**Blow moulding machine for large four-layer water tanks**

**Who needs it and why**
- Makers of household water tanks, 500 to 2000 L, in polyethylene.
- They want a black core, a clean inside and recycled material in one wall.

**Product goals**
- Four layers, each from its own material.
- Heaviest shot, flash included: 70 kg, delivered in 8 s or less.
- At least 350 kg/h of melt.
- Wall thickness set at 100 or more points down the tank.
- Clamping force at least 1650 kN; tanks are blown at 6 bar.
- Parting line within 2 mm of the die's axis.
- Die height adjustable by 400 mm or more.
- The tank is carried at least 1.8 m out without anyone entering the clamp.

**Must fit**
- Customers' moulds: up to 1400 mm wide and 1700 mm high, 1000 to 1400 mm thick when shut, 2 t a half, fixed by M20 screws on a 280 mm grid.
- Largest tank: 1250 mm across, 1650 mm high.
- Supplies: 380 V three-phase, 500 kW at most; air at 8 bar and cooling water, both on G1 threads.

**Site**
- Floor 10.5 x 10 m, without safety distances; clear height 8.2 m.
- Mass up to 70 t, without oil and mould.
- Dusty hall, continuous shifts.
- Distances of guards to ISO 13855.

**Business**
- 40 machines a year.
- Works cost up to €450,000.
- We have fabrication, heavy machining and assembly halls. Regional suppliers offer castings, forgings, extrusions, gears, springs, mouldings, rubber, sheet metal, heat treatment, coatings, hydraulics and electrics.

---

**What a 70 kg shot asks for**

At 350 kg/h, 70 kg of melt takes 12 minutes to make, yet it must hang under the die within 8 s. Extruding it directly would need over 31,000 kg/h. So the melt is stored and pushed out in one stroke.

The largest tank has a silhouette of about 1.25 x 1.65 = 2.06 m². At 6 bar it pushes the mould apart with 1240 kN. The rest of the clamping force pinches the flash.

**Four layers in one chamber**

The head has a 640 mm bore round a 240 mm mandrel. With a 380 mm stroke it holds 105 L, or 80 kg at 0.76 kg/L. Four distributor sleeves sit inside the ring piston. Each spreads one melt through a heart-shaped channel, and the layers join below. Fixed slots in the bore feed the sleeves' ports over the whole stroke.

The bodies are 42CrMo4. Full oil pressure gives 4485 kN on the piston and 162 bar in the melt. The 1000 mm outside diameter keeps the hoop stress round the chamber near 39 N/mm² (16.2 x (500² + 320²)/(500² − 320²)).

A servo cylinder moves the die core through the mandrel, and a 200-point controller sets the wall. The shot cylinder's ram is hollow, so both cylinders stand on the head's axis.

**Power for a few seconds**

A 70 kg shot in 8 s takes about 93 L of oil at 160 bar, or 187 kW. A pump of that size would bring the machine to about 550 kW, over the 500 kW supply. Three 200 L accumulators beside the head provide the burst instead. A sequence valve at their inlet opens only at 150 bar, so that the clamp is pressed before they refill. A 100 cm³ pump at 1480 rpm gives 148 L/min and needs only a 45 kW motor.

**Closing on the mould**

A toggle would need resetting between 1000 and 1400 mm moulds. Direct cylinders do not. One 365 mm cylinder could clamp alone, but 1300 mm of closing would take 136 L, or 55 s of pump flow. Two 100 mm cylinders therefore do the travelling with 20 L in about 8 s, while oil passes freely round and into the large one. All three then press: 16 x π/4 x (360² + 2 x 100²) = 1880 kN.

Four tie bars are the usual frame, but the upper near one would cross the path of the tank carrier. Two bars on a diagonal leave that side open. Each carries 940 kN, and its ends are preloaded to 1200 kN. Deep box beams in S355 join them; the left one sees about 79 N/mm² at its middle, from a bending moment of 1.27 GN mm.

The platens are 60 mm plates on ribs. A solid 200 mm platen would weigh 5.7 t against about 2.8 t for face plate, ribs and back pad, which matters under the 70 t limit.

**Keeping the parting line under the die**

Two servo-controlled platens would need two measured axes. Two racks on one 26-tooth pinion do the job for less. Rollers behind the racks keep them in mesh.

**Extruders overhead**

Extruders on the floor would need melt pipes that climb over 4 m. Upright on the deck, a 3.35 m extruder would reach 8.37 m with the deck raised, above the 8.2 m limit. So all four lie flat on a platform over the clamp, two on each side of the head, with pipes only 430 and 645 mm long.

Each has a 90 mm screw of 28 diameters and a 45 kW motor. At 0.3 kWh/kg the four could melt 600 kg/h together. The head is the fixed point: each gearbox stands on a plate that slides as its barrel grows.

The railing's top rail stands 1103 mm above the deck, where ISO 14122-3 asks for 1100 mm; posts 160 mm shorter would fall 157 mm short.

**Changing die height**

Hydraulic lifting cylinders would creep and need levelling. Four worm jacks on linked shafts raise the whole platform by 500 mm. Their Tr100x16 screws have a lead angle of 3.2°, under the friction angle of about 5.7° (friction 0.1), so they hold without oil pressure.

**Getting the tank out**

Jaws grip the top flash, the clamp opens, and an air-driven carriage takes the tank 2050 mm forward. An open gap of 2700 mm less a 1400 mm mould leaves 1300 mm for a 1250 mm tank.

With its mould centred on the platens, the largest tank's foot hangs 1325 mm above the floor. The near tie bar's guard ends at 1215 mm, 110 mm below it; a guard 100 mm taller would leave only 10 mm.

**Made at forty a year**

Patterns for large castings are hard to repay at this volume and cost aim. Bed, columns, platens and clamp beams are cut plate and hollow sections, welded, stress-relieved and then machined, so their machined faces need stock. Head parts are turned from forgings and bar; the bodies' bores are nitrided and honed. Barrels and screws are nitriding steel. Our five-axis mill takes 2170 mm, so each screw is made in two lengths, joined in the metering zone where the root is thickest. Cabinets and covers are folded sheet, with sealed doors and filter fans against dust.

Motors, gearboxes, jacks, cylinders, rails, valves, heaters, loaders and controls are bought.

**Putting it together**

The bed is levelled and its two sill frames bolted on; without them it is narrow enough for a planer mill and a lorry. Rails, platens, beams and cylinders follow, then columns and jacks. The platform is lowered on. The head, built aside, goes through the deck, and the extruders slide onto its melt pipes. Take-out, power pack, cabinet and lines come last.

**Check against the brief**

- Four layers: met, one extruder each.
- Shot: met, 80 kg for 70 kg.
- Delivery: 6.3 s at 60 mm/s; to be tested.
- Output: about 400 kg/h expected; to be tested. Thin layers leave their extruders partly idle.
- Wall points: met, 200 for 100.
- Clamping force: to be tested. Just after a full shot the accumulators stand at about 121 bar, which alone would give 1420 kN, 230 kN too little, and refilling them takes up to 37 s (91 L at 148 L/min). The sequence valve gives the clamp at least 150 bar first: 1760 kN (1880 x 150/160) less seal friction, which may take 110 kN and is to be measured. Pinching the flash at that force is to be tested. The 1880 kN come once the accumulators are full.
- Parting line: to be tested. Backlash of 0.4 mm at each rack moves the middle by 0.2 mm either way. At full force the tie bars stretch by 940,000 x 4200 / (210,000 x 15,394) = 1.2 mm, which shifts it by another 0.6 mm, and the bending of the beams adds to that. It must be worked out before release, since only 1.2 mm of the 2 mm are left for it.
- Die height: met, 500 mm for 400 mm.
- Tank carried out: met, 2050 mm for 1800 mm. The jaws' hold on soft flash is to be tested.
- Moulds: sizes met, with platens of 1800 x 2000 mm for 1400 x 1700 mm, a gap of 900 to 2700 mm and M20 on 280 mm. The carriages' load from 2 t a half has yet to be set against their rating.
- Floor: met, 9.1 x 8.8 m of 10.5 x 10 m over the clamp's full travel.
- Height: met, 7.4 m of 8.2 m with the platform raised.
- Mass: estimated at 55 t from the listed mass of a similar machine and 63 t piece by piece; to be weighed.
- Supplies: met, 410 kW of 500 kW and G1 ports.
- ISO 13855: missed. The fence described below still needs its gates' distances. Scanner fields of 1700 mm cover 1600 x 0.3 + 1200 − 0.4 x 290 = 1564 mm, but the stopping time must be measured on site.
- Dusty hall: not shown. The cabinet's roof has air slots, and how they keep dust out while the fans stand is to be settled.
- Continuous shifts: not shown. The fatigue life of beam welds, tie bar threads and head needs a calculation.
- Cost: not costed. Welded plate, racks and the small pump serve it, but the sum against €450,000 is due before release.

Known weak spots:
- The light curtains are only 690 mm long and do not guard the clamp alone. A fence with interlocked gates must enclose the clamp and the tank's way out, so the clamp and the carriage stand still while a tank is fetched. Guarding is missed until the fence's line and height and the gates' places and locks are worked out, from the stopping times and the ways in for moulds, tanks and people.
- The deck still needs toe plates: a dropped tool can slide off its edge, and 565 mm lie open under the knee rail. The edge's guarding is missed until plates 100 mm high are worked out all round, with a way over them for the two oil hoses.
- The largest tank has 25 mm a side between open mould halves; how far it can swing on its flash must be worked out.
- The parison hangs for at least 8 s while the clamp closes, and longer with thinner moulds; sag is to be tested.
- At full pressure the core's cylinder gives 2220 kN against 2200 kN from the melt on the shut core. Seal friction can use up that 1%, and the mandrel's preload of 2200 kN has nothing in hand. The control must keep the shot valve shut until the die is open, or cylinder and preload must grow.
- The screw joint would see 190 N/mm² in shear if the whole 5100 N m peak reached its 51.5 mm neck; its fatigue strength at the thread's notch is still to be calculated.
- The platform has no guides besides its jack screws, and its 3.9 x 8.8 m frame travels as a wide load. Guides on the columns must keep side loads off the screws, which are made for thrust alone. Side guidance is missed until the side loads are worked out, and with them a play so small that the guides bear before the screws bend.

**An open clamp and a loosely guided deck**

The fence, toe plates and guides described above are not yet in the model that follows. All three hold up its release, since they protect people.

design.py (build123d, millimetres) builds the pieces and their assembly, and ends with product, the parts list, where each made piece names the folder of its shop programs. Its other words: bodies: what moves as one, the first standing still; joins: how the copies of a body hold; joints: a tree, each at 0 in the pose drawn; stops: copies that meet at the end of a range; couples: gears, screws, belts and cables; followers: pushed along until they touch; cables: drawn only; order: each copy with the way it comes from, and how far; show: about six seconds of the product at work; stands: false if it is held, hung or bolted down; mounted: what a wall, door or bench holds; beside: lies by the product; yearly: how many are made in a year; spec: the ratings, loads, sizes and flows of such a product; drives: what moves each axis; tools: tool points with their payload; fills: oil, gas, sand, potting or vacuum in a vessel, not drawn. Part 1 of 12:

FILE: design.py
"""Accumulator-head blow moulding machine for four-layer water tanks of 500 to 2000 litres.

The origin is on the floor under the die; the clamp runs along x and the platform along y.
Sizes come first, then one function a piece, then the layout, which places, joins and orders the copies module by module.
"""

from contextlib import contextmanager
from math import acos, asin, atan, atan2, copysign, cos, degrees, pi, radians, sin, tan
from types import SimpleNamespace

from build123d import *


def grid(du, dv, nu=2, nv=2, at=(0, 0)):
    return [(at[0] + (i - (nu - 1) / 2) * du, at[1] + (j - (nv - 1) / 2) * dv) for i in range(nu) for j in range(nv)]


def circle(d, n, start=0):
    return [(d / 2 * cos(radians(start + 360 * k / n)), d / 2 * sin(radians(start + 360 * k / n))) for k in range(n)]


# Materials and finishes
S235, S355, C45, CRMO, DC01, INOX = "mild steel S235", "structural steel S355", "steel C45", "alloy steel 42CrMo4", "steel DC01", "stainless steel 304"
NITRIDING, IRON, ALU, MICA = "nitriding steel 41CrAlMo7", "cast iron", "aluminium 6063-T6", "mica sheet"
BLUE, YELLOW, BLACK, GRAPHITE, GREEN = "#12388c paint", "#e6b414 paint", "#141414 paint", "#35322f paint", "#5fae8c paint"
LIGHT_GREY, GREY, GEAR_GREY, SKY = "#d0d4cf paint", "#6b6f76 paint", "#8593a0 paint", "#62aef5 paint"
UP, DOWN, RIGHT, LEFT, FAR, NEAR = (0, 0, 1), (0, 0, -1), (1, 0, 0), (-1, 0, 0), (0, 1, 0), (0, -1, 0)
BOTH = (-1, 1)

# Screws by thread: clearance hole, ISO 4762 head and key, ISO 4017 flats and head height, coarse pitch
CLEAR = {5: 5.5, 6: 6.6, 8: 9, 10: 11, 12: 13.5, 14: 16, 16: 17.5, 20: 22, 24: 26, 30: 33, 36: 39}
CAP_HEAD = {5: (8.5, 4), 6: (10, 5), 8: (13, 6), 10: (16, 8), 12: (18, 10), 14: (21, 12), 16: (24, 14), 20: (30, 17), 24: (36, 19), 30: (45, 22), 36: (54, 27)}
HEX_HEAD = {8: (13, 5.3), 10: (16, 6.4), 12: (18, 7.5), 14: (21, 8.8), 16: (24, 10), 20: (30, 12.5), 24: (36, 15), 30: (46, 18.7)}
PITCH = {5: 0.8, 6: 1, 8: 1.25, 10: 1.5, 12: 1.75, 14: 2, 16: 2, 20: 2.5, 24: 3, 30: 3.5, 36: 4}
G_HALF, G_ONE, G_FIVE_QUARTER, G_TWO = (20.96, 1.814), (33.25, 2.309), (41.91, 2.309), (59.61, 2.309)  # ISO 228 G1/2, G1, G1 1/4 and G2: major diameter, pitch
G_THREE_QUARTER, G_FIVE_HALF = (26.44, 1.814), (75.18, 2.309)  # G3/4 and G2 1/2
PORT_RUN_OUT = 5

# Profile rail 65 with flanged carriages
RAIL = SimpleNamespace(wide=63, high=53, waist=46, pitch=150, screw=16, head=26, seat=31, top=90, gap=15, flange=170, body=124, long=200, steel=144, holes=(110, 142), tap=16, deep=37.5)

# Proximity switch M18 x 1: thread, length, sensing face to the lock nut's seat, gap to its target
SWITCH_THREAD, SWITCH_L, SWITCH_SEAT, SWITCH_GAP = (18, 1), 65, 27, 3

# Bed
FOOT, FOOT_T = (240, 560), 20
BED_BOX = (200, 400, 10)
BED_X, RAIL_Y = (-2150, 4450), 600
BED_MID, BED_TOP = sum(BED_X) / 2, FOOT_T + BED_BOX[1]
RAIL_PAD, RAIL_SHOULDER = (120, 30), 8
RAIL_Z = BED_TOP + RAIL_PAD[1]
SHORT_RAIL, LONG_RAIL, RAIL_START, RAIL_END = 1650, 1850, 440, 4340
SHORT_RAILS_X, LONG_RAILS_X = [s * (RAIL_START + SHORT_RAIL / 2) for s in BOTH], [RAIL_END - LONG_RAIL / 2]  # under the platens; under the rear beam
COLUMN_X, COLUMN_Y = 1275, 2650
SILL_BOX = (400, 200, 10)
COLUMN_PAD, COLUMN_BOLTS = (520, 540, 40), (450, 470)
SILL_Y = (RAIL_Y + BED_BOX[0] / 2, COLUMN_Y + COLUMN_PAD[1] / 2)
SILL_FLANGE, SILL_BOLTS = (560, 30, SILL_BOX[1]), (480, 0, 2, 1)  # the two sill frames unbolt, so that the bed fits a planer mill and a lorry
SILL_START = SILL_Y[0] + 2 * SILL_FLANGE[1]
COLUMN_Z = FOOT_T + SILL_BOX[1] + COLUMN_PAD[2]
PINION_X, BLOW_TIE_X = 2280, 300
BED_TIES, BED_FEET = (-2050, -COLUMN_X, -BLOW_TIE_X, BLOW_TIE_X, COLUMN_X, PINION_X, 4350), (-2000, 0, PINION_X, 4300)
BED_HOLE, BED_HOLES = 100, (-1650, 0, 800, 1800, 3800)  # the outer ones take the lifting bars, the others hoses and leads
SCAN_Z, PLINTH_SCAN_Z, SCANNER_AXIS, SCANNER_LAP = 290, 400, (160, 70), 100  # the fields reach 1700 beyond all that moves: ISO 13855 for a stop in 0.3 s

# Platens: the origin is the middle of the mould face, +x behind it
CLAMP_Z, PLATEN_X = 2150, 1060
GAP_SHUT, GAP_OPEN = 900, 2700
CLOSING, OPENING = PLATEN_X - GAP_SHUT / 2, GAP_OPEN / 2 - PLATEN_X
PLATEN_W, PLATEN_H, PLATEN_T, PLATEN_DEEP = 1800, 2000, 60, 240
MOULD_GRID = (280, 280, 6, 7)  # M20
CORE_PORTS = ((-560, -660), (560, -660))
RIB_T, RIB_DEEP, RIB_Z = 30, 140, 400
RIB_PITCH = (PLATEN_W - RIB_T) / 5
BACK_PAD = (3 * RIB_PITCH + 70, 1200)
THRUST_BOLTS = (200, 440)  # M30, along and across the diagonal
SOLE_Z, SOLE_T, SOLE_W = RAIL_Z + RAIL.top, 40, 1400
SOLE_L, SOLE_CARRIAGES = 700, (120, 610)
LEG_Y, LEG_T = 1.5 * RIB_PITCH - 90, 40
WATER_BAR, WATER_Z, WATER_X = (70, 50, 630), 160, 200
WATER_SCREWS, WATER_TUBE, WATER_BEND, WATER_GALLERY = ((-26, -295), (26, 295)), (33.7, 3.2), 55, (20, 290)
WATER_RISE, WATER_CROSS = PLATEN_H / 2 - WATER_Z - WATER_BAR[2] / 2 + WATER_BEND, PLATEN_W + (WATER_BAR[1] + WATER_TUBE[0]) / 2
WATER_RUN = [(0, 0, 0), (0, 0, WATER_RISE), (0, WATER_CROSS, WATER_RISE), (0, WATER_CROSS, -150)]  # the far leg
LUG_X, LUG_Y = 125, 90
COCKS, COCK_PITCH = 8, 75
CURTAIN, CURTAIN_AT = (40, 40, 690), (165, 1150, -560)
CURTAIN_ARMS = 620
CLAMP_SWITCHES, CLAMP_SWITCH_Y = (GAP_SHUT / 2 + 15, GAP_OPEN / 2 + SOLE_L - 15), 45  # they see the right platen's sole

# Diagonal beams: x is their depth, y runs along the diagonal
TIE_Y, TIE_RISE, TIE_D, TIE_THREAD = 1000, 1090, 140, (120, 6)
DIAGONAL, TIE_S = degrees(atan2(TIE_RISE, TIE_Y)), 1480
BEAM_HALF, BEAM_FLAT, BEAM_TIP, BEAM_DEEP = 1580, 250, 225, 720
BEAM_INSIDE, REAR_INSIDE, WEB_T, TIP_LONG, CHORD_T = 200, 340, 40, 200, 80  # under 80 N/mm2 at full force; the rear beam is wider, since the cylinders pierce its chords
BEAM_SLOPE = degrees(atan2(BEAM_DEEP - BEAM_TIP, BEAM_HALF - BEAM_FLAT))
BEAM_SLINGS, CYLINDER_GUSSET = [(320, 500)], (300, 60)  # for a lifting bar; long and thick
SEAT = (2 * BEAM_FLAT, 560, 100)
LEFT_BEAM_X, REAR_BEAM_X = -PLATEN_X - PLATEN_DEEP - SEAT[2], 2800
TIE_NUT, TIE_JACKS = (190, 120), (20, 12)  # its jack screws preload each end to 1200 kN, against 940 at full force
REAR_SOLE_L, REAR_CARRIAGES, REAR_LEGS = 900, (90, 810), (190, 390)

# Clamp cylinders: bore, rod, outside diameter
CLAMP_STROKE = GAP_OPEN - GAP_SHUT
MAIN_CYLINDER, TRAVERSE_CYLINDER = (360, 160, 430), (100, 70, 125)
CYLINDER_PLATE, CYLINDER_BOLTS = (620, 80), (530, 8, 22.5)
TRAVERSE_S, TRAVERSE_BOLTS, TRAVERSE_THREAD = 720, (140, 140), (48, 2)
MAIN_X = REAR_BEAM_X + BEAM_DEEP + CYLINDER_PLATE[1]
MAIN_ENDS, TRAVERSE_ENDS = (130, 150), (50, 60)  # lengths of gland and piston
MAIN_PORTS, TRAVERSE_PORTS = (MAIN_ENDS[0], sum(MAIN_ENDS) + CLAMP_STROKE), (-15, sum(TRAVERSE_ENDS) + CLAMP_STROKE)
TRANSFER_PIPE, TRANSFER_Z, TRANSFER_COIL = (102, 76), -300, (190, 280)  # outside and bore; under the main cylinder's axis; behind its rear port
MAIN_LONG = MAIN_PORTS[1] + MAIN_ENDS[0] - 20
PREFILL_BORE, PREFILL_Y, PREFILL_TAIL, PREFILL_PILOTS = 63, -115, (MAIN_LONG + 110, -235), (MAIN_LONG + 220, MAIN_LONG + 255)  # on the main cylinder's rear cap
OIL_BAR, AIR_BAR = 160, 6

# Synchroniser
MODULE, PINION_TEETH, BACKLASH, ROOT_FILLET = 6, 26, 0.4, (1.6, 3.6)  # the fillet's width and radius
PINION_H, PINION_BUSH, STUD_FLANGE = 45, (50, 60), 47
PITCH_R = MODULE * PINION_TEETH / 2
RACK_HALF, RACK_W, RACK_H, RACK_GAPS = 680, 60, 50, (-19, 36)
RACK_SCREWS = (-650, -600, -550)
RACK_SEAT, RACK_RELIEF = 160, 4  # beyond its seat a rack lies lower, to pass under the other sole
RACK_Y = PITCH_R - MODULE + RACK_W - 22
PINION_PAD, STUD_BOLTS, STUD_TAP_DEEP = (160, 25), (120, 4, 45), 33
RACK_ROLLER, RACK_ROLLER_THREAD, RACK_ROLLER_Z = (62, 29), (24, 1.5), 80  # cam follower KR 62
RACK_BACK = PITCH_R - MODULE + RACK_W
RACK_ROLLERS = grid(0, 2 * RACK_BACK + RACK_ROLLER[0], 1, 2)
PINION_PAD_W = 2 * RACK_BACK + 136
PINION_HOOD, HOOD_SCREW_Z, HOOD_TAP_DEEP, HOOD_PLAY = (200, PINION_PAD_W + 4.4, 140), 40, 20, 4  # long, wide, high; the soles stop 130 short of it
HOOD_TOP = BED_TOP + 2 + PINION_HOOD[2]
HOOD_SLOT, HOOD_SLOT_Y = (RACK_W + 2 * HOOD_PLAY, SOLE_Z - BED_TOP - 2), RACK_BACK - RACK_W / 2
TIE_GUARD, TIE_GUARD_T = (700, 220, 1215), 3  # long, wide, top: the largest tank passes 110 above it
GUARD_BRACKET = (60, 35, 20)  # width of the arms and of the back, thickness
TIE_GUARD_H = TIE_GUARD[2] - BED_TOP + 40 - TIE_GUARD_T / 2
TIE_GUARD_LINE = [(-30, TIE_GUARD_T / 2), (-TIE_GUARD[1] / 2, TIE_GUARD_T / 2), (-TIE_GUARD[1] / 2, TIE_GUARD_H), (TIE_GUARD[1] / 2, TIE_GUARD_H), (TIE_GUARD[1] / 2, TIE_GUARD_H - 60)]  # its lip passes over the bar

# Columns and side beams
COLUMN_W, COLUMN_D, COLUMN_T, COLUMN_TOP, COLUMN_PLATE = 370, 400, 15, 3540, 30
COLUMN_H, COLUMN_RECESS = COLUMN_TOP - COLUMN_Z - 2 * COLUMN_PLATE, 60
SIDE_BOX = (120, 120, 6)
SIDE_Z, SIDE_HALF = COLUMN_TOP - SIDE_BOX[1] / 2, COLUMN_Y - COLUMN_D / 2

# Platform lift: four worm jacks on linked shafts
LIFT = (-30, 470)
JACK, JACK_BOLTS, JACK_SCREW, JACK_RATIO = (330, 370, 250), (140, 300), (100, 16), 32
WORM_X, WORM_Z, SHAFT_D, STUB = 120, 80, 35, 100
JACK_HEAD, JACK_HEAD_BOLTS, JACK_PLUG = (200, 25), (160, 4, 45), [(0, 160)]
JACK_STOP_Z, JACK_STOP, JACK_FLAG = COLUMN_TOP - LIFT[1] - 5, (130, 60), (190, 20)  # run-out collar and switching disc on the screw's foot
LIFT_SWITCHES = [(0, JACK_STOP_Z - JACK_STOP[1] - COLUMN_Z - COLUMN_PLATE + rise) for rise in (LIFT[0] - JACK_FLAG[1], LIFT[1])]
SHAFT_KEY, SHAFT_KEY_IN = (10, 8, 32, 5), 22  # keyed shaft 35: width, height, length, depth in the shaft; middle from the shaft's end
BEVEL, BEVEL_BOLTS, BEVEL_SEAT_T = 130, (104, 104), 15
SHAFT_X, SHAFT_Z, SHAFT_GAP, COUPLING_L = COLUMN_X + WORM_X, COLUMN_TOP + WORM_Z, 2, 90
BEVEL_END, WORM_END = BEVEL / 2 + STUB, COLUMN_Y - JACK[1] / 2 - STUB
LIFT_MOTOR_Y, CROSS_SHAFT_Y = 1300, WORM_END - SHAFT_GAP - BEVEL_END
LEFT_SHAFT, RIGHT_SHAFT, SHORT_SHAFT = (-WORM_END, CROSS_SHAFT_Y - BEVEL_END), (-WORM_END, LIFT_MOTOR_Y - BEVEL_END), (LIFT_MOTOR_Y + BEVEL_END, CROSS_SHAFT_Y - BEVEL_END)
CROSS_SHAFT = (BEVEL_END - SHAFT_X, SHAFT_X - BEVEL_END)
LIFT_MOTOR_PORTS = grid(27, 0, 3, 1, (0, -130))  # up, case drain, down
PILLOW_H, PILLOW_BOLTS = 47.6, (127, 0, 2, 1)  # UCP 207

# Platform
DECK_Z, DECK_T, FASCIA_T = 4550, 8, 6
PLATFORM_X, CORE_X, PLATFORM_Y = 1950, 1260, 4400
GIRDER, JOIST, STRUT, EDGE_BOX, YOKE = (200, 400, 10), (100, 400, 6), (100, 100, 5), (150, 200, 5), (200, 250, 12)
FRAME_TOP, FRAME_Y = DECK_Z - DECK_T, PLATFORM_Y - FASCIA_T
FRAME_Z = FRAME_TOP - GIRDER[1]
JOIST_PITCH, STRUT_X = 600, 750
JOISTS_Y = [FRAME_Y - JOIST[0] / 2 - k * JOIST_PITCH for k in range(7)]
WING_X, WING_W, WING_KNEE = (PLATFORM_X + CORE_X) / 2, PLATFORM_X - CORE_X, (510, 160)
RISER_X, RISER_D, CABLE_WINDOW = 1600, 230, (220, 70, 20)  # the cables come up here
YOKE_X, JACK_PAD = 1470, (220, 200, 20)
JACK_PAD_Z = FRAME_Z - YOKE[1] - JACK_PAD[2]
HEAD_HOLE, HEAD_SEAT, HEAD_BOLTS = 1140, (1600, 1580, 50), (1240, 4, 45)

# Railing: panels by the distance between their legs
TOP_TUBE, MID_TUBE, RAIL_BEND = (42.4, 3.2), (33.7, 2.6), 65
RAILING_H, RAILING_MID, RAILING_INSET = 1090, 590, 35  # from the frame's top: the top rail ends 1103 above the deck
END_PANEL, LONG_PANEL, STAIR_PANEL, MIDDLE_PANEL, SHORT_PANEL = 3700, 3460, 3240, 1600, 1130
PANEL_START, PANEL_GAP, RAILING_X, RAILING_Y = 4320, 60, PLATFORM_X - RAILING_INSET, PLATFORM_Y - RAILING_INSET
PANELS = {  # length, bays, turn, middles
    "End": (END_PANEL, 4, 0, [(0, s * RAILING_Y) for s in BOTH]),
    "Long": (LONG_PANEL, 4, 90, [(sx * RAILING_X, sy * (PANEL_START - LONG_PANEL / 2)) for sx, sy in ((-1, -1), (-1, 1), (1, -1))]),
    "Middle": (MIDDLE_PANEL, 2, 90, [(-RAILING_X, 0)]),
    "Landing": (STAIR_PANEL, 4, 90, [(RAILING_X, LONG_PANEL + PANEL_GAP + STAIR_PANEL / 2 - PANEL_START)]),
    "Short": (SHORT_PANEL, 2, 90, [(RAILING_X, PANEL_START - SHORT_PANEL / 2)]),
}
SIGN, SIGN_AT = (1000, 480, 2), (-80, 5160)

# Stair: x runs down its slope from the hinge, z is square to it
STAIR_AT, STAIR_SLOPE, STAIR_W = (2030, 2815, 4410), 45, 520
STRINGER, STRINGER_END = (56, 140, 6), 35
STAIR_ROLLER, STAIR_PIN, STAIR_TRACK = (160, 40), 25, (900, 700, 6)
STAIR_PIN_HEAD, STAIR_PIN_THREAD, STAIR_GRIPS = (38, 8, 32), (20, 32), (21, STAIR_ROLLER[1] + 1)  # head: across, high, flats; grips of hinge pin and axle
STAIR_DROP = STAIR_AT[2] - STAIR_ROLLER[0] / 2 - STAIR_TRACK[2]
STAIR_L = STAIR_DROP / sin(radians(STAIR_SLOPE))
TREADS, TREAD_RISE, TREAD_FIRST, TREAD = 19, 225, 100, (25, 170, 4)
STAIR_RAIL_H, STAIR_RAIL_MID, STAIR_RAIL_NOSE = 650, 310, -1150
STAIR_POSTS, POST_SOCKET = [115 + 885 * k for k in range(7)], (48.3, 2.9)
HANDRAIL_X = (STAIR_POSTS[0] - 40, STAIR_POSTS[-1] - 200)  # the bent nose and foot are butt-welded on, since a tube is 6 m long
HANDRAIL_FOOT_RUN = [(HANDRAIL_X[1], 0, STAIR_RAIL_H), (STAIR_POSTS[-1], 0, STAIR_RAIL_H), (STAIR_POSTS[-1], 0, 0)]
HANDRAIL_NOSE_RUN = [(STAIR_POSTS[0] - 27, 0, STAIR_RAIL_MID), (STAIR_RAIL_NOSE, 0, STAIR_RAIL_H), (HANDRAIL_X[0], 0, STAIR_RAIL_H)]

# Accumulator head: heights above the floor
DIE_Z, HEAD_Z, CHAMBER_Z, HEAD_TOP, CROWN_Z = 3340, 3560, 3900, 5160, 5700
HEAT_BREAK = 20  # mica board under the head's flange, and under the shot ram
HEAD_SEAT_Z = DECK_Z + HEAD_SEAT[2] + HEAT_BREAK
HEAD_D, HEAD_BORE, HEAD_THROAT, MANDREL_D, STEM_D, SUPPORT_AIR_D = 1000, 640, 340, 240, 160, 20
HEAD_FLANGE, LOWER_FLANGE, LOWER_BOLTS = (1340, 70), (1130, 80), (1065, 12, 15)
HEAD_RECESS, HEAD_SPIGOT, HEAD_SPIGOT_H = 760, 759.9, 12
DIE_D, CORE_D, DIE_RING_D, DIE_FLANGE = 500, 480, 760, (840, 50)
DIE_CONE, CORE_CONE = 126, 110  # heights
CORE_LIP = [(0, 0), (0, 2), (12, 17), (78, 52)]  # inward and upward from its edge: behind a short land the channel opens to 50
DIE_CLAMP, DIE_BOLTS = (1040, 140), (930, 8, 0)
CENTRING_BOLTS, CENTRING_Z, CENTRING_BOLT_L, CENTRING_THREAD_L = 4, -95, 160, 55
STEM_THREAD, MANDREL_NUT, MANDREL_JACKS = (120, 4), (215, 120), (24, 16)  # both ends of the mandrel are preloaded to 2200 kN, the melt's pull on the shut core
POST_THREAD, POST_NUT, POST_JACKS = (90, 4), (160, 100), (20, 12)  # each post is preloaded to 1400 kN, against 1120 from the shot
SHOT, DIE_TRAVEL = 380, (-24, 13.5)  # fully up, the core shuts the die to 0.1 while the head fills
PISTON_Z, SLEEVE_L, SLEEVE_WALL, MELT_GAP = CHAMBER_Z + 10, 1255, 40, 5
PISTON_PLAY, MANDREL_PLAY = 0.3, 0.1  # a side: the piston may be 75 K hotter than its bore
CAP_Z, PISTON_CAP, CAP_COUNTERBORE, RAM_BOLTS, GUIDE_R = PISTON_Z + SLEEVE_L, (668, 70), (26, 28), (365, 4, 22.5), 334
RAM_Z, RAM_TUBE = CAP_Z + PISTON_CAP[1] + HEAT_BREAK, 200
HEAD_POSTS, CROWN, SHOT_CYLINDER_H, GAP_BOLTS, GAP_FLANGE = (840, 4, 45), (760, 100), 730, (565, 4, 45), 50
SHOT_CYLINDER, SHOT_PISTON = (630, 300, 730), (115, 225)  # bore, ram, outside: 160 bar of oil give 162 of melt; the piston's faces at the shot's end
SHOT_PORT_Z, SHOT_LINE, RETURN_LINE, SERVO_Y, SERVO_PORTS = 665, 70, 50, -360, grid(0, 56, 1, 2, (-315, 170))
GAP_CYLINDER, GAP_CYLINDER_H, GAP_PISTON, GAP_ROD = (450, STEM_D, 520), 240, (88, 158), (-50, 270)  # bore, rod, outside: 2220 kN; the hollow rod's ends
GUARD_X = (CROWN[0] + 2) / 2
PISTON_GUARD_LINE, PISTON_GUARD_SCREWS = [(-200, GUARD_X), (GUARD_X, GUARD_X), (GUARD_X, -GUARD_X), (-200, -GUARD_X)], [(0, 50)]
POST_D, POST_H, STEM_TOP = 80, CROWN_Z - HEAD_TOP, CROWN_Z + SHOT_CYLINDER_H + GAP_ROD[0] - HEAD_Z
POST_SEAT, POST_FOOT = POST_H + SHOT_CYLINDER_H, 100
POST_THREADS = ((-POST_FOOT, 10), (POST_SEAT - 20, POST_SEAT + POST_NUT[1] + 10))
MANDREL_SEATS, MANDREL_TIP = (DIE_Z - HEAD_Z, STEM_TOP + GAP_ROD[1] - GAP_ROD[0]), (95, 75, 25)  # of its nuts; the tip by which it is held: across, flats, long
MANDREL_THREADS = [(seat - 20 * s, seat + (MANDREL_NUT[1] + 5) * s) for s, seat in zip(BOTH, MANDREL_SEATS)]
MANDREL_TOP = MANDREL_THREADS[1][1] + MANDREL_TIP[2]
LANTERN, LANTERN_WINDOW = (744, 700), (260, 400, 60)  # outside and bore; its two windows: wide, high, corner
GUIDE_ROD, GUIDE_ROD_THREAD = (20, POST_H + 20), (12, 20)
DRIP_TRAY, DRIP_TRAY_BEND = (570, 35, 2), 8  # inside diameter, height, sheet
BODY_EYES, DIE_EYES = circle(880, 2, 90), circle(700, 2)  # for eye bolts M36 and M16
HEATER_H, LOWER_HEATERS = 160, 5
DIE_HEATER_H, INLET_HEATER_Z = 64, HEAD_SEAT_Z + HEAD_FLANGE[1] + HEATER_H
INLET_X, INLET_Y, MELT_D = 450, 110, 40
NEAR_AXIS_Z, FAR_AXIS_Z = 5050, 4950
ELBOW, ELBOW_BOLTS, ELBOW_TAP_DEEP = (230, 160, 180), (100, 140), 38
SPIGOT_L, LAND, NOZZLE_SPIGOT, ELBOW_SPIGOT = 8, 0.3, 110, 70  # a melt joint seals on its spigot's end, which keeps the flanges LAND apart
PIPE_D, PIPE_BORE, PIPE_THREAD, PIPE_THREAD_DEEP, PIPE_PILOT = 100, 38, (80, 2), 30, (50, 48)
PIPE_COLLAR, PIPE_FLANGE_Y, PIPE_FLANGE_BORE, PIPE_FLATS = 120, (10, 50), PIPE_D + 0.5, (90, 30)  # the loose flange turns behind the collar; spanner flats: across, long
PIPE_HEATER_Y, PIPE_LAGGING = 65, (170, 180)  # the heater's start behind the barrel; its lagging's diameter and start
INLETS, INLET_FLAT_Z = [(-INLET_Y, NEAR_AXIS_Z - HEAD_SEAT_Z), (INLET_Y, FAR_AXIS_Z - HEAD_SEAT_Z)], FAR_AXIS_Z - ELBOW[2] / 2 - 5 - HEAD_SEAT_Z
MELT_SENSOR_THREAD, MELT_SENSOR_X = (12.7, 1.27), 190  # 1/2-20 UNF; where its thread begins in the elbow
MELT_PORT, MELT_TIP, MELT_TIP_D = (17, 30), 7.8, 8  # depth of the thread and of the melt's wall; the tip and its hole, below a 45 degree seat
SLEEVE_PORT, HEART_R, SLEEVE_WAIST = 36, 22, (850, 1150)  # the waist eases the sleeves into each other
FEED_SLOT, FEED_SLOT_R, FEED_SLOT_TOP = 44, 328, 5080  # the feed slots stand still in the upper body's bore, and the piston covers them over its whole stroke
INLET_ANGLE = degrees(asin(INLET_Y / FEED_SLOT_R))
# Each layer, outermost first: angle of its slot, fall of its heart-shaped channel, height of its port above the piston's foot
LAYERS = ((INLET_ANGLE, 280, 745), (180 - INLET_ANGLE, 220, 745), (180 + INLET_ANGLE, 170, 770), (-INLET_ANGLE, 130, 770))

# IEC 225M foot motor, 45 kW
MOTOR_H = 225  # shaft height
MOTOR_A = 356  # foot holes' spacing across the shaft
MOTOR_B = 311  # foot holes' spacing along the shaft
MOTOR_C = 149  # shaft's shoulder to the first foot holes
MOTOR_K = 18.5  # foot holes
MOTOR_HA = 28  # foot thickness
MOTOR_D = 60  # shaft diameter
MOTOR_E = 140  # shaft length from its shoulder
MOTOR_F = 18  # key width
MOTOR_GA = 64  # shaft's underside to the key's top
MOTOR_KEY = 125  # key length
MOTOR_TAP = 20  # centre thread in the shaft's end
MOTOR_AC = 445  # housing diameter over the fins
MOTOR_LB = 705  # length behind the shaft's shoulder
MOTOR_AD = 335  # axis to the top of the terminal box
MOTOR_BOX = 210  # terminal box width and length

# Extruders: the origin is on the screw's axis at the gearbox's back, +y toward the head; hand is the motor's side
SCREW_X, NEAR_GEARBOX_Y, FAR_GEARBOX_Y = 590, 3970, 4185
SKID_BOX, SKID_L, SKID_BEAMS, SKID_T = (100, 200, 8), 3150, (-150, 600), 30  # beams
SKID_X, SKID_Y = (-300, 790), (-50, 1400)
SKID_GUIDES, SKID_GUIDE, SKID_FLOAT = list(zip(SKID_BEAMS, (1330, 450))), (16, 12), (2, 12)  # shoulder and thread; the plate slides on its greased beams, 1.3 across and 6.5 along when hot
SKID_WINDOWS = ((300, 860, (70, 890)), (560, 180, (220, 190)))  # beside the motor and under the gearbox
MOTOR_BASE_BOLTS = grid(MOTOR_B, MOTOR_A)
AXIS_H, GEARBOX_X, GEARBOX_D, GEARBOX_TOP = 270, (-270, 690), 380, 255
COUNTER_X, INPUT_X, OUTPUT_WHEEL, COUNTER_WHEEL = 310, 510, 235, 160
SUMP_PORT, OIL_PUMP_INLET = (350, -200), (400, -130)  # in the gearbox's back
GEARBOX_FEET = [(x, y) for x in (-200, 620) for y in (35, GEARBOX_D - 35)]
SCREW_CAP, SCREW_CAP_BOLTS, SCREW_CAP_VENT = (190, 130, 125, 3, 8), (165, 2, 90), 12  # flange, cup, length, sheet, inside radius
FEED_Y, THROAT_Y, BARREL_Y, NOZZLE_Y = 640, 870, 1080, 3350
FEED_BOLTS, BARREL_BOLTS, NOZZLE_BOLTS = (320, 4, 45), (225, 4, 45), (144, 4, 45)
SCREW_D, SCREW_TURNS, FLIGHT_W, FLIGHT_Y, SHANK_Y, SHANK_D = 90, 28, 9, 800, 400, 80
SCREW_JOINT_TURN, SCREW_KEY = 20, (22, 200, 9, SHANK_Y + 115)  # key: width, length, depth in the shank, middle
SCREW_SPIGOT, SCREW_PILOT, PILOT_RELIEF, SCREW_THREAD = (57, 100), 40, (0.5, 3), (56, 3)  # a ground pilot and a left-hand thread, which the drive tightens
SCREW_JOINT = FLIGHT_Y + SCREW_JOINT_TURN * SCREW_D - 45  # the metering end is screwed on where the root is thickest, since the five-axis mill takes 2170 across its table
FEED_ROOT, METER_ROOT, CHANNEL_R, BARREL_BORE, BARREL_SPIGOT, BARREL_D, FEED_D = 62, 80, 8.5, 90.3, 139.94, 180, 270
BARREL_HEATERS, BARREL_REST_Y = [1390 + 450 * k for k in range(4)], 3040
NOSE_HEATER, BURST_Y, BURST_THREAD_R = (3085, 3300), 3325, 75.5
FEED_FLATS, FEED_FLAT_Z, FEED_WATER_D, FEED_PORT_DEEP, THROAT_D = (THROAT_Y - 100, THROAT_Y + 100), -40, 14, 16, 80
FEED_WATER, FEED_WATER_X, FEED_MANIFOLD_AT = grid(140, 0, 2, 1, (THROAT_Y, -66)), 100, (-1600, 0)
MOTOR_Y, GUARD_Y, GUARD_HALF = 665, (390, 680), 150
GUARD_SIDE = [(GUARD_HALF + 35, 1 - AXIS_H), (GUARD_HALF, 1 - AXIS_H), (GUARD_HALF, 125)]
GUARD_LINE = [*GUARD_SIDE, (0, 190), *((-x, z) for x, z in GUARD_SIDE[::-1])]
THROAT_Z, THROAT_BOLTS, THROAT_W, THROAT_H = 110, (110, 150), 100, 70
HOPPER_W, HOPPER_T, FUNNEL_H, HOPPER_TOP, LID_T = 500, 2, 260, 710, 5
FUNNEL = (THROAT_W / 2 - HOPPER_T, HOPPER_W / 2 - HOPPER_T)
FUNNEL_LEAN = atan2(FUNNEL[1] - FUNNEL[0], FUNNEL_H)
FUNNEL_Z = THROAT_Z + 10 + THROAT_H
HOPPER_BENDS = [(y + HOPPER_T / 2, FUNNEL_Z + z - HOPPER_T / 2 * tan(FUNNEL_LEAN / 2)) for y, z in zip(FUNNEL, (0, FUNNEL_H))]
HOPPER_LINE = [(HOPPER_BENDS[0][0], FUNNEL_Z - THROAT_H), *HOPPER_BENDS, (HOPPER_BENDS[1][0], HOPPER_TOP)]
LOADER_X, LOADER_D, LOADER_BOLTS = 100, 320, (220, 3, 90)
LOADER_INLET, LOADER_OUTLET, LID_TURNS = (230, 500), (130, 900), {-1: (-60, 225), 1: (180, 60)}  # reach, height; by side, the ways of outlet and solenoid
SUCTION_TUBE, SUCTION_Y, SUCTION_Z, SUCTION_TOPS = (51, 1.5), (-2540, -2265), 1810, (6700, 6000)
SUCTION_X = -PLATFORM_X - 45
BLOWER_AT, BLOWER_BOLTS = (0, -2950), (240, 260)
PELLET_INLET_AT, PELLET_TAILS = (-1750, 3300), grid(110, 0, 2, 1, (0, 70))  # for the far loaders
VACUUM_HEADER_AT, VACUUM_TAILS = (-200, -3600), (72, 330, 430, 530, 630)

# Rodless air cylinders, bore 50
RODLESS, RODLESS_CAP, SLIDER_LONG, SLIDER_TOP, SLIDER_HOLES = 70, 60, 200, 100, (0, 90, 1, 2)

# Take-out: the carriage's origin is the middle of its plate's underside
TRACK, TRACK_X, TRACK_Y, TRACK_Z = (60, 120, 7), 300, (-3030, -630), 3385
TRACK_STOCK = 2  # milled from the inside of both channels in one set-up, once their frame is welded
TRACK_TOP, TRACK_END = TRACK_Z + TRACK[1] / 2, (60, 120, 5)
HANGER, HANGER_BOLTS, HANGER_PAD_T, STRAP_T = (50, 50, 4), (380, 0, 2, 1), 25, 15
HANGER_L = FRAME_Z - HANGER_PAD_T - STRAP_T - TRACK_TOP
TAKE_OUT, CARRIAGE_Y, CARRIAGE_Z = 2050, -2850, 3248
CARRIAGE, CHEEK_X, TRACK_ROLLERS = (700, 460, 20), 228, 180  # cheeks and rollers
STUB_SEAT, STUB_SEATS = (60.05, 7), grid(TRACK_ROLLERS, 0, 2, 1, (0, TRACK_Z - CARRIAGE_Z))  # diameter, and floor from the cheek's middle; bored after welding
DRIVE_PIN, DRIVE_PIN_AT, DRIVE_FLOAT, DRIVE_SLOT_H = (10, 100), [(0, SLIDER_HOLES[1] / 2)], 2, 15  # the pin pushes along the track only, and floats across and up
DRIVE_HOLE = DRIVE_PIN[0] + 2 * DRIVE_FLOAT
JAW_X, JAW_STROKE, JAW_W, JAW_H = 280, 240, 60, 144
JAW_RODS, JAW_ROD_D, JAW_CYLINDER_AT = grid(110, 0, 3, 1, (0, -43)), 40, (-190, -100)
JAW_SLEEVE = (70, 320)  # each jaw has a long guide on its own outer rod, and leans on the middle one
END_BLOCK_X, END_BLOCK_SCREWS, CYLINDER_LUG_T, CYLINDER_LUG_BORE = 335, (0, 110, 1, 2), 25, 45.5
JAW_CYLINDER_X, JAW_BORE, JAW_CYLINDER_L, JAW_CYLINDER_SCREWS = JAW_X - JAW_W / 2 - JAW_STROKE - 37, 63, 121 + JAW_STROKE, (56.5, 56.5)  # ISO 15552, bore 63
JAW_BAR, JAW_BAR_Y, JAW_STRIP = (60, 60, 4), (-100, 1550), (6, 1400, 50)
TRAY_Z, SMALL_CHAIN = 3400, (30, 55, 85)  # link height, width, bend radius
TRAY_W, CHAIN_LOOP = 200, 310  # the loop follows the carriage by half its travel, and stops 130 short of the die's heater
CHAIN_ARM_T, CHAIN_ARM_H = 4, TRAY_Z + 85 - CARRIAGE_Z - CARRIAGE[2]
CHAIN_ARM_LINE = [(TRACK_X + x, z) for x, z in ((10, CHAIN_ARM_T / 2), (TRAY_W + 20, CHAIN_ARM_T / 2), (TRAY_W + 20, CHAIN_ARM_H), (TRAY_W - 7, CHAIN_ARM_H))]
ROLLER_REACH, JAW_BUSH_D = TRACK_X - TRACK[2] - CHEEK_X - STUB_SEAT[1] - 0.2, 50

# Blow unit
BLOW_SEAT, BLOW_TABLE, BLOW_TABLE_Z, BLOW_STROKE = (760, 700, 30), (240, 1600, 30), 600, 250
BLOW_GUIDES, FLANGE_SCREWS, BUSH_SCREWS = ((0, -220), (0, 220)), (120, 120), (110, 0, 2, 1)
PIN_TOP, BLOW_PIN_SCREWS, BLOW_PORT_Z = 1290, (122, 3, 60), 90
BLOW_PIN, BLOW_PIN_FLANGE, BLOW_PIN_TIP, BLOW_PORT_X = (96, 25), (150, 18), (40, 90), 43  # outside and bore; across and high; the port's flat
BLOW_PORT_FLAT, BLOW_INLET_D = (BLOW_PORT_Z - 25, BLOW_PORT_Z + 25), 20
BLOW_ROD, BLOW_ROD_THREAD, BLOW_PORTS = (49.98, 540), (24, 28), (-BLOW_STROKE - 92, -38)
SPREAD, SPREADER_Y, SPREADER_PIN, SPREADER_TIP = 400, 440, 40, (16, 60)
SPREADER_PIN_Y = -80  # on its foot: drawn in, the pins stand 60 inside the parison
SWITCH_POST, SWITCH_POST_Y = (12, 60, 460), -300
BLOW_SWITCHES = [(0, BLOW_TABLE_Z - BED_TOP - BLOW_SEAT[2] + rise) for rise in (5, BLOW_STROKE + BLOW_TABLE[2] - 5)]

# Air panel behind the cabinet: x runs along it, and its front looks toward -y
AIR_PANEL, AIR_PANEL_AT, AIR_PANEL_BEND = (600, 1200, 8), (2100, -1520), 12
AIR_PANEL_LINE = [(s * (AIR_PANEL[0] - AIR_PANEL[2]) / 2, y) for s in BOTH for y in (AIR_PANEL[2] / 2, 80)[::s]]
AIR_UNIT_AT, AIR_UNIT_SCREWS, AIR_MODULE, AIR_AXIS = (70, 950), ((-95, 55), (95, 55)), 95, -70
AIR_MODULES = [k * AIR_MODULE for k in (1.5, 0.5, -0.5, -1.5)]  # dump valve, filter-regulator, soft start, branch block
AIR_BRANCHES = grid(40, 0, 2, 1, (AIR_MODULES[3], AIR_AXIS))
TERMINAL_AT, TERMINAL_SCREWS, TERMINAL_FACE = (0, 500), (200, 0, 2, 1), -70
TERMINAL_SUPPLY, TERMINAL_PORTS, TERMINAL_SOCKETS = (-72, 0), grid(24, 40, 3, 2, (-20, 0)), grid(20, 18, 3, 4, (55, 0))

# Plinth
PLINTH_X, PLINTH_Y, PLINTH_BOX, PLINTH_T, PLINTH_SEAM = (1900, 6450), (-3860, -1200), (100, 300, 6), 6, 5340
PLINTH_Z = PLINTH_BOX[1] + PLINTH_T
PLINTH_L, PLINTH_W = PLINTH_X[1] - PLINTH_X[0] - 2 * PLINTH_T, PLINTH_Y[1] - PLINTH_Y[0]
PLINTH_TIES = (PLINTH_X[0] + PLINTH_T + PLINTH_BOX[0] / 2, 3080, 4170, PLINTH_SEAM, PLINTH_X[1] - PLINTH_T - PLINTH_BOX[0] / 2)
PLINTH_VENT = (14, [(520, 10)])

# Power pack: all but the tank's lid, the filter and the return pipe
OIL_TANK, OIL_TANK_AT, OIL_TANK_T, OIL_LID_T = (1480, 580, 1000), (4580, -1550, 1420), 5, 10
OIL_TANK_LINE = [((OIL_TANK_T - OIL_TANK[1]) / 2, OIL_TANK[2]), ((OIL_TANK_T - OIL_TANK[1]) / 2, OIL_TANK_T / 2), (OIL_TANK[1] / 2, OIL_TANK_T / 2)]
SUCTION_VALVE, SUCTION_AT, DRAIN_VALVE, DRAIN_AT = (76, 65), (120, 0), (34, 25), (-300, 200)
PREFILL_AT, RETURN_VALVE, RETURN_VALVE_AT = (600, 0), (60, RETURN_LINE), (-250, 150)
HATCH_D, HATCH_AT, LEVEL_AT, LEVEL_BOLTS, BREATHER_AT = 300, (370, 330), (-400, 750), (0, 254, 1, 2), (-710, 150)
STAND_BOX, TANK_LEGS = (80, 80, 5), (1380, 480)
FILTER_AT, FILTER_SCREWS, FILTER_PORT = (-660, -190), (0, 140, 1, 2), (-60, 145)
PUMP_AT, PUMP_Y, PUMP_SEAT, PUMP_BOLTS = (3750, -1550), 425, 127.05, (181, 0, 2, 1)  # SAE C
CASE_DRAIN, CASE_DRAIN_PORT, CASE_DRAIN_AT = 25, (50, PUMP_Y - 250), (-600, -130)  # hose; its places on the pump and in the tank's floor
MANIFOLD, MANIFOLD_AT = (860, 200, 250), (3085, -1740, 1000)
VALVE_X = dict(zip(("blow table", "lift", "prefill", "relief", "dump", "traverse", "main", "check"), (x for x, _ in grid(85, 0, 8, 1))))
VALVE_THREAD, CAVITY, CAVITY_NOSE, VALVE_Z = (42, 2), (38, 150), 28, MANIFOLD[2] / 2
CAVITY_Y = {name: MANIFOLD[1] / 2 - deep for name, deep in (("B", 45), ("P", 85), ("A", 125), ("T", 168))}
GALLERIES = {"P": (32, VALVE_Z + 31), "T": (36, VALVE_Z)}  # diameter, height; the pressure gallery breaks into each cavity from above
GALLERY_OVERRUN, OIL_PORT_DEEP, RETURN_DRILLINGS, RETURN_OVERRUN = 25, 19, (36, 34), 20
RETURN_TUBE, RETURN_X, RETURN_Z, RETURN_BEND, GAUGE_X = (42, 3), -170, MANIFOLD[2] - 45, 85, -255
RETURN_RISE = OIL_TANK_AT[2] + OIL_TANK[2] + OIL_LID_T + FILTER_PORT[1] - MANIFOLD_AT[2] - MANIFOLD[2]
RETURN_RUN = [(0, 0, -15), (0, 0, RETURN_RISE), (OIL_TANK_AT[0] + FILTER_AT[0] + FILTER_PORT[0] + 15 - MANIFOLD_AT[0] - RETURN_X, 0, RETURN_RISE)]
# The manifold's ports: thread, drilling, side (-1 under, 1 on top), and for each its x and the passage that it meets
OIL_PORTS = (
    (G_ONE, 22, -1, [(VALVE_X[name], way) for name in ("traverse", "main") for way in "AB"] + [(VALVE_X["check"], "A")]),
    (G_HALF, 14, -1, [(VALVE_X[name], way) for name in ("blow table", "lift", "prefill") for way in "AB"] + [(GAUGE_X, "T")]),
    (G_ONE, 22, 1, [(VALVE_X["traverse"], way) for way in "AB"]),
    (G_HALF, 14, 1, [(GAUGE_X, "P")]),
)
COOLER_AT, COOLER_BOLTS, COOLER_OIL, COOLER_WATER = (3670, -1740), (230, 0, 2, 1), *(grid(0, 420, 1, 2, (x, 264)) for x in (-50, 50))

# Shot station, on the left girder beside the head: x runs along its header, and +y looks toward the head
HEADER, HEADER_AT, HEADER_GALLERY = (1640, 140, 140), (GIRDER[0] / 2 - CORE_X, 0), (SHOT_LINE, 60)
ACCUMULATORS, ACCUMULATOR_D, ACCUMULATOR_H, ACCUMULATOR_BORE = grid(460, 0, 3, 1, (200, 0)), 426, 1950, 40
STEADY_X, STEADY_H, SERVO_FEED = -530, 1300, [(-520, HEADER_GALLERY[1])]
SHOT_VALVE_X, SHOT_VALVE_SCREWS, SUBPLATE = -700, (180, 100), (220, (-70, 320), 130)
SHOT_VALVE_PORT, SERVO_DRAIN, SAFETY_DRAIN = (50, 200), (0, 280), (240, 55)
SAFETY_BLOCK, SAFETY_INLET_X, SAFETY_OUTLET, SAFETY_COIL = ((-220, -30), 120, 110), -170, (-60, 30), (-120, 30)  # from the header's end, about its gallery

# Cable chain from the platform
CHAIN_AT, CHAIN_H, CHAIN_W, CHAIN_R, CHAIN_PITCH, CHAIN_LINKS = (2100, -1633), 84, 234, 200, 82, 42
CHAIN_Z, CHAIN_SCREWS = FRAME_TOP - EDGE_BOX[1], (0, 120, 1, 2, (-100, 0))
TROUGH_LINE = [(x, s * (CHAIN_W / 2 + 15)) for s in BOTH for x in (-60, 90)[::s]]
CABLE_WINDOW_AT = (CHAIN_AT[1], 50 - EDGE_BOX[1] / 2)

# Heater and loader boxes on the platform: deep, long, high; middle
BOX_FACE_X = 1750
HEATER_BOX, HEATER_BOX_Y = (340, 990, 1190), -2795
LOADER_BOX, LOADER_BOX_Y = (260, 610, 760), -1095
HEATER_GLANDS = {20: grid(40, 0, 4, 1, (-250, 290)), 14: grid(30, 0, 9, 1, (-190, 350)), 6: grid(24, 0, 8, 1, (-226, 400)), 10: grid(26, 0, 8, 1, (-225, 440)),
                 48: [(-90, 480)], 16: [(-70, 390)], 22: grid(45, 0, 2, 1, (-260, 490)), 18: [(-185, 490)]}  # by cable size, in the far side
LOADER_GLANDS = {8: grid(30, 0, 4, 1, (45, 300)), 12: [(-100, 300)], 16: [(-220, 400)]}  # in the back

# Control cabinet: x as in the machine, y behind its front, z above the plinth
CABINET_Y, CABINET_D, CABINET_H, ROOF_H, SHEET, SHEET_BEND = -2530, 600, 1895, 80, 2, 5
CONTROL_BAY, DRIVE_BAY = (1950, 4110), (4110, 6450)
DOOR_Z, DOOR_D, DOOR_GAP, PAN_BEND = (45, 1805), 20, 3, 2
PIVOT, PIVOT_IN = 10, 13  # the hinge's axis behind the door's face, and in from its edge
# Each door: left edge, right edge, and the side of its hinge
SCREEN_DOOR, LEFT_ZONE_DOOR, RIGHT_ZONE_DOOR = (2000, 2690, -1), (2745, 3404, -1), (3408, 4067, 1)
LEFT_DRIVE_DOOR, RIGHT_DRIVE_DOOR = (4160, 5255, -1), (5305, 6400, 1)
CONTROL_DOORS, DRIVE_DOORS = (SCREEN_DOOR, LEFT_ZONE_DOOR, RIGHT_ZONE_DOOR), (LEFT_DRIVE_DOOR, RIGHT_DRIVE_DOOR)
DOOR_OPEN = round(2 * degrees(atan((PIVOT_IN + DOOR_GAP) / PIVOT)) - 0.05, 1)
PIVOT_BAR, REBATE_T, REBATE_LAP = (25, 20), 3, 28
DOOR_SEAL = (16, 28, 2)  # width, free height, wall; it lies inboard of the hinge, and the rebate presses it in by 3
PIVOT_BAR_Z = [z + s * (PIVOT_BAR[1] / 2 + 0.1) for s, z in zip(BOTH, DOOR_Z)]
REBATE_Y = (SHEET + PIVOT_BAR[0], SHEET + PIVOT_BAR[0] + REBATE_T)
LOCK_IN, LOCK_Z, CAM_Y = 45, 910, (REBATE_Y[1] + 0.1, REBATE_Y[1] + 4.1)
SHOOT_BOLT_D, SHOOT_BOLT_THROW, SHOOT_BOLT_KNOB = 10, 28, 6  # inside the leaf that has no lock
SHOOT_BOLT_AXIS = [(CAM_Y[0] + SHOOT_BOLT_D / 2, 0)]
CABINET_BOLTS = [hole for a, b in (CONTROL_BAY, DRIVE_BAY) for hole in grid(b - a - 300, 0, 2, 1, ((a + b) / 2, CABINET_Y + 120))]
ZONE_PITCH, METER_Z, CONTROLLER_Z, SWITCH_Z, FAN_Z = 86.5, (1688, 1484, 1278), (1586, 1382, 1175), 1282, 162
TOUCH_PANEL, WALL_CONTROLLER = (2192, 1565, 305, 245), (2508, 1560, 280, 245)  # middle, width, height
SCREEN_GLASS, SCREEN_GLASS_Z, PANE_ROOM = (242, 172), 15, 1.5
LAMPS, BUTTONS, STOP_BUTTON = grid(190, 0, 3, 1, (2345, 1740)), grid(77, 0, 3, 1, (2165, 1354)), [(2319, 1354)]
STOP_BUTTON_HEAD = [(0, -34), (14, -33), (22, -28), (22, -20), (12, -18), (12, -6)]
PANEL_Y, INVERTERS, INVERTER_SCREWS = 540, [at for x in (4700, 5660) for at in grid(360, 0, 2, 1, (x, 1150))], (0, 660, 1, 2)
BREAKER_AT, BREAKER_SCREWS, DIN_RAIL_AT, DIN_RAIL_L = (6150, 1300), (0, 240, 1, 2), (3030, 1000), 1900
HANDLE_Y, HANDLE_THREAD = -55, 40  # the main switch is worked through the cabinet's right side
BOARD, BOARD_AT, BOARD_SCREWS = (1600, 400), (5180, 450), grid(1560, 0, 2, 1, (0, 150))
HEATER_WAY, CONTROL_WAY, PUMP_WAY = 0, 480, -480  # the board's other ways lie under the inverters
STOP_STATION_Z = 1300  # on the right columns, facing the clamp
EARTH_BAR, EARTH_BAR_AT, EARTH_HOLES, EARTH_BAR_BOLTS = (370, 10, 40), (6180, 500), (50, 0, 6, 1), (340, 0, 2, 1)
ENTRY, ENTRY_AT, BAY_LINK_AT = (300, 100), (350, 110), (400, 110)  # cable entry in each back, from the bay's left side; window between the bays

DOOR_PIVOT, DOOR_EYE = (8, 3, 6), 8.2  # shoulder screw DIN 923: the shoulder's diameter and length, thread; its hole in the door
ROOF_LINE = [(1, CABINET_H), (1, CABINET_H + ROOF_H - 1), (CABINET_D, CABINET_H + ROOF_H - 1)]
DUCT_Y, DUCT_Z, DUCT_D, DUCT_WINDOW = (90, 390), (-60, 1835), 75, (200, 300, 1620)
DUCT_LINE = [(DUCT_D, DUCT_Y[0]), (1, DUCT_Y[0]), (1, DUCT_Y[1]), (DUCT_D, DUCT_Y[1])]
DUCT_COVER_LINE = [(DUCT_D + x, y + s * SHEET) for s, y in zip(BOTH, DUCT_Y) for x in (18, -12)[::s]]

# Sample tanks: radius, start of the shoulder, top, neck radius, top of the neck, fall of the shoulder; each stands at x, y, turned to face the aisle
LARGE_TANK, CHEVRON_TANK, SMALL_TANK = (600, 1230, 1470, 195, 1505, 0), (483, 950, 1175, 183, 1235, 110), (472, 860, 1035, 185, 1100, 60)
LARGE_TANK_AT, CHEVRON_TANK_AT, SMALL_TANK_AT = (215, -4510, 8), (1677, -4756, 33), (2790, -4885, 20)
LARGE_RIBS, SMALL_RIBS, NO_RIBS = (128, 124, 9, 70, 8), (185, 100, 7, 72, 3), (0, 0, 0, 0, 0)  # first, pitch, count, width, and the one that breaks for a label
CHEVRON_STEP, CHEVRON_FALL = 11, (0, 0.21, 0.5, 0.71, 0.85, 0.93, 0.98, 1, 1)
CHEVRONS = (  # each groove as (angle from the front, lower edge, upper edge), measured up the wall
    [(0, 135, 255), (6, 122, 238), (12, 105, 208), (18, 100, 178), (24, 100, 148), (30, 100, 120)],
    [(CHEVRON_STEP * k, 395 - 240 * fall, 575 - 310 * fall) for k, fall in enumerate(CHEVRON_FALL)],
    [(CHEVRON_STEP * k, 710 - 310 * fall, 930 - 360 * fall) for k, fall in enumerate(CHEVRON_FALL)],
    [(90, 765, 950), (72, 770, 965), (58, 790, 1020), (45, 830, 1180), (31, 905, 1280), (18, 1005, 1290)],
)
LARGE_FLATS, SMALL_FLATS = [(150, 45, -10, 110)], [(95, 22, -10, 130), (130, 38, 860, 935)]  # for the fittings: width, depth, lower and upper edge
TANK_WALL, TANK_RIB, TANK_HEEL, TANK_LUG, SMALL_TANK_LUG, TANK_LABEL, TANK_BEAD = 6, 13, 90, 150, 210, 340, (7, 26)


# ---------------------------------------------------------------- Features, used inside BuildPart
CUT = Mode.SUBTRACT
CENTRE = ((0, 0),)


def across(axis, at):
    """The sketch plane square to an axis. Its coordinates are (y, z) for X, (x, z) for Y and (x, y) for Z."""
    return {"X": Plane.YZ.offset(at), "Y": Plane.XZ.offset(-at), "Z": Plane.XY.offset(at)}[axis]


def push(sketch, start, end, axis, mode):
    extrude(sketch, amount=end - start, dir={"X": RIGHT, "Y": FAR, "Z": UP}[axis], mode=mode)


def block(x, y, z, mode=Mode.ADD):
    """A box; each size is (from, to), or a width about 0."""
    spans = [sorted(s) if isinstance(s, tuple) else (-s / 2, s / 2) for s in (x, y, z)]
    with Locations(tuple((a + b) / 2 for a, b in spans)):
        Box(*(b - a for a, b in spans), mode=mode)


def rod(d, start, end, at=CENTRE, axis="Z", mode=Mode.ADD):
    with BuildSketch(across(axis, start)) as rounds:
        with Locations(*at):
            Circle(d / 2)
    push(rounds.sketch, start, end, axis, mode)


def bore(d, start, end, at=CENTRE, axis="Z"):
    rod(d, start, end, at, axis, CUT)


def pad(w, h, start, end, at=CENTRE, axis="Z", r=0, mode=Mode.ADD):
    with BuildSketch(across(axis, start)) as pads:
        with Locations(*at):
            RectangleRounded(w, h, r) if r else Rectangle(w, h)
    push(pads.sketch, start, end, axis, mode)


def window(w, h, start, end, at=CENTRE, axis="Z", r=0):
    pad(w, h, start, end, at, axis, r, CUT)


def slot(long, wide, start, end, at=CENTRE, axis="Z", turn=0, mode=CUT):
    with BuildSketch(across(axis, start)) as slots:
        with Locations(*at):
            SlotOverall(long, wide, rotation=turn)
    push(slots.sketch, start, end, axis, mode)


def tap_drill(d, pitch):
    return round((d - pitch) * 20) / 20


def port(size, face, deep, at=CENTRE, axis="Z"):
    """A pipe thread (diameter, pitch) that goes so deep from a face, and the tap drill's run-out behind it."""
    bore(size[0], face, face + deep, at, axis)
    bore(tap_drill(*size), face, face + deep + copysign(PORT_RUN_OUT, deep), at, axis)


def relief(d, pitch):
    """Diameter and width of the groove between an outside thread and its shoulder."""
    return d - 1.5 * pitch, 2 * pitch


def prism(outline, start, end, axis="Z", mode=Mode.ADD):
    with BuildSketch(across(axis, start)) as shape:
        Polygon(*outline, align=None)
    push(shape.sketch, start, end, axis, mode)


def hexagon(flats, start, end, axis="Z", mode=Mode.ADD):
    with BuildSketch(across(axis, start)) as shape:
        RegularPolygon(flats / 2, 6, major_radius=False)
    push(shape.sketch, start, end, axis, mode)


def turned(profile, axis="Z", mode=Mode.ADD):
    """A closed profile of (radius, place along the axis), revolved about Y or Z."""
    with BuildSketch(Plane.XZ if axis == "Z" else Plane.XY) as half:
        Polygon(*profile, align=None)
    revolve(half.sketch, Axis.Z if axis == "Z" else Axis.Y, mode=mode)


def ring(outline, axis="Z"):
    outside, inside = outline
    turned(outside + inside, axis)


def threaded_end(size, long):
    """Outline of a stud from its chamfered tip, on z = long, to the relief at its shoulder, on z = 0."""
    (d, pitch), (neck, wide) = size, relief(*size)
    return [(neck / 2, long), (d / 2, long - 0.75 * pitch), (d / 2, wide), (neck / 2, wide), (neck / 2, 0)]


def threaded_socket(size, top, deep):
    """Outline of an inside thread from its mouth down to the relief at its floor."""
    (d, pitch), floor = size, top - deep
    return [(d / 2, top), (d / 2, floor + 2 * pitch), (d / 2 + 0.5, floor + 2 * pitch), (d / 2 + 0.5, floor)]
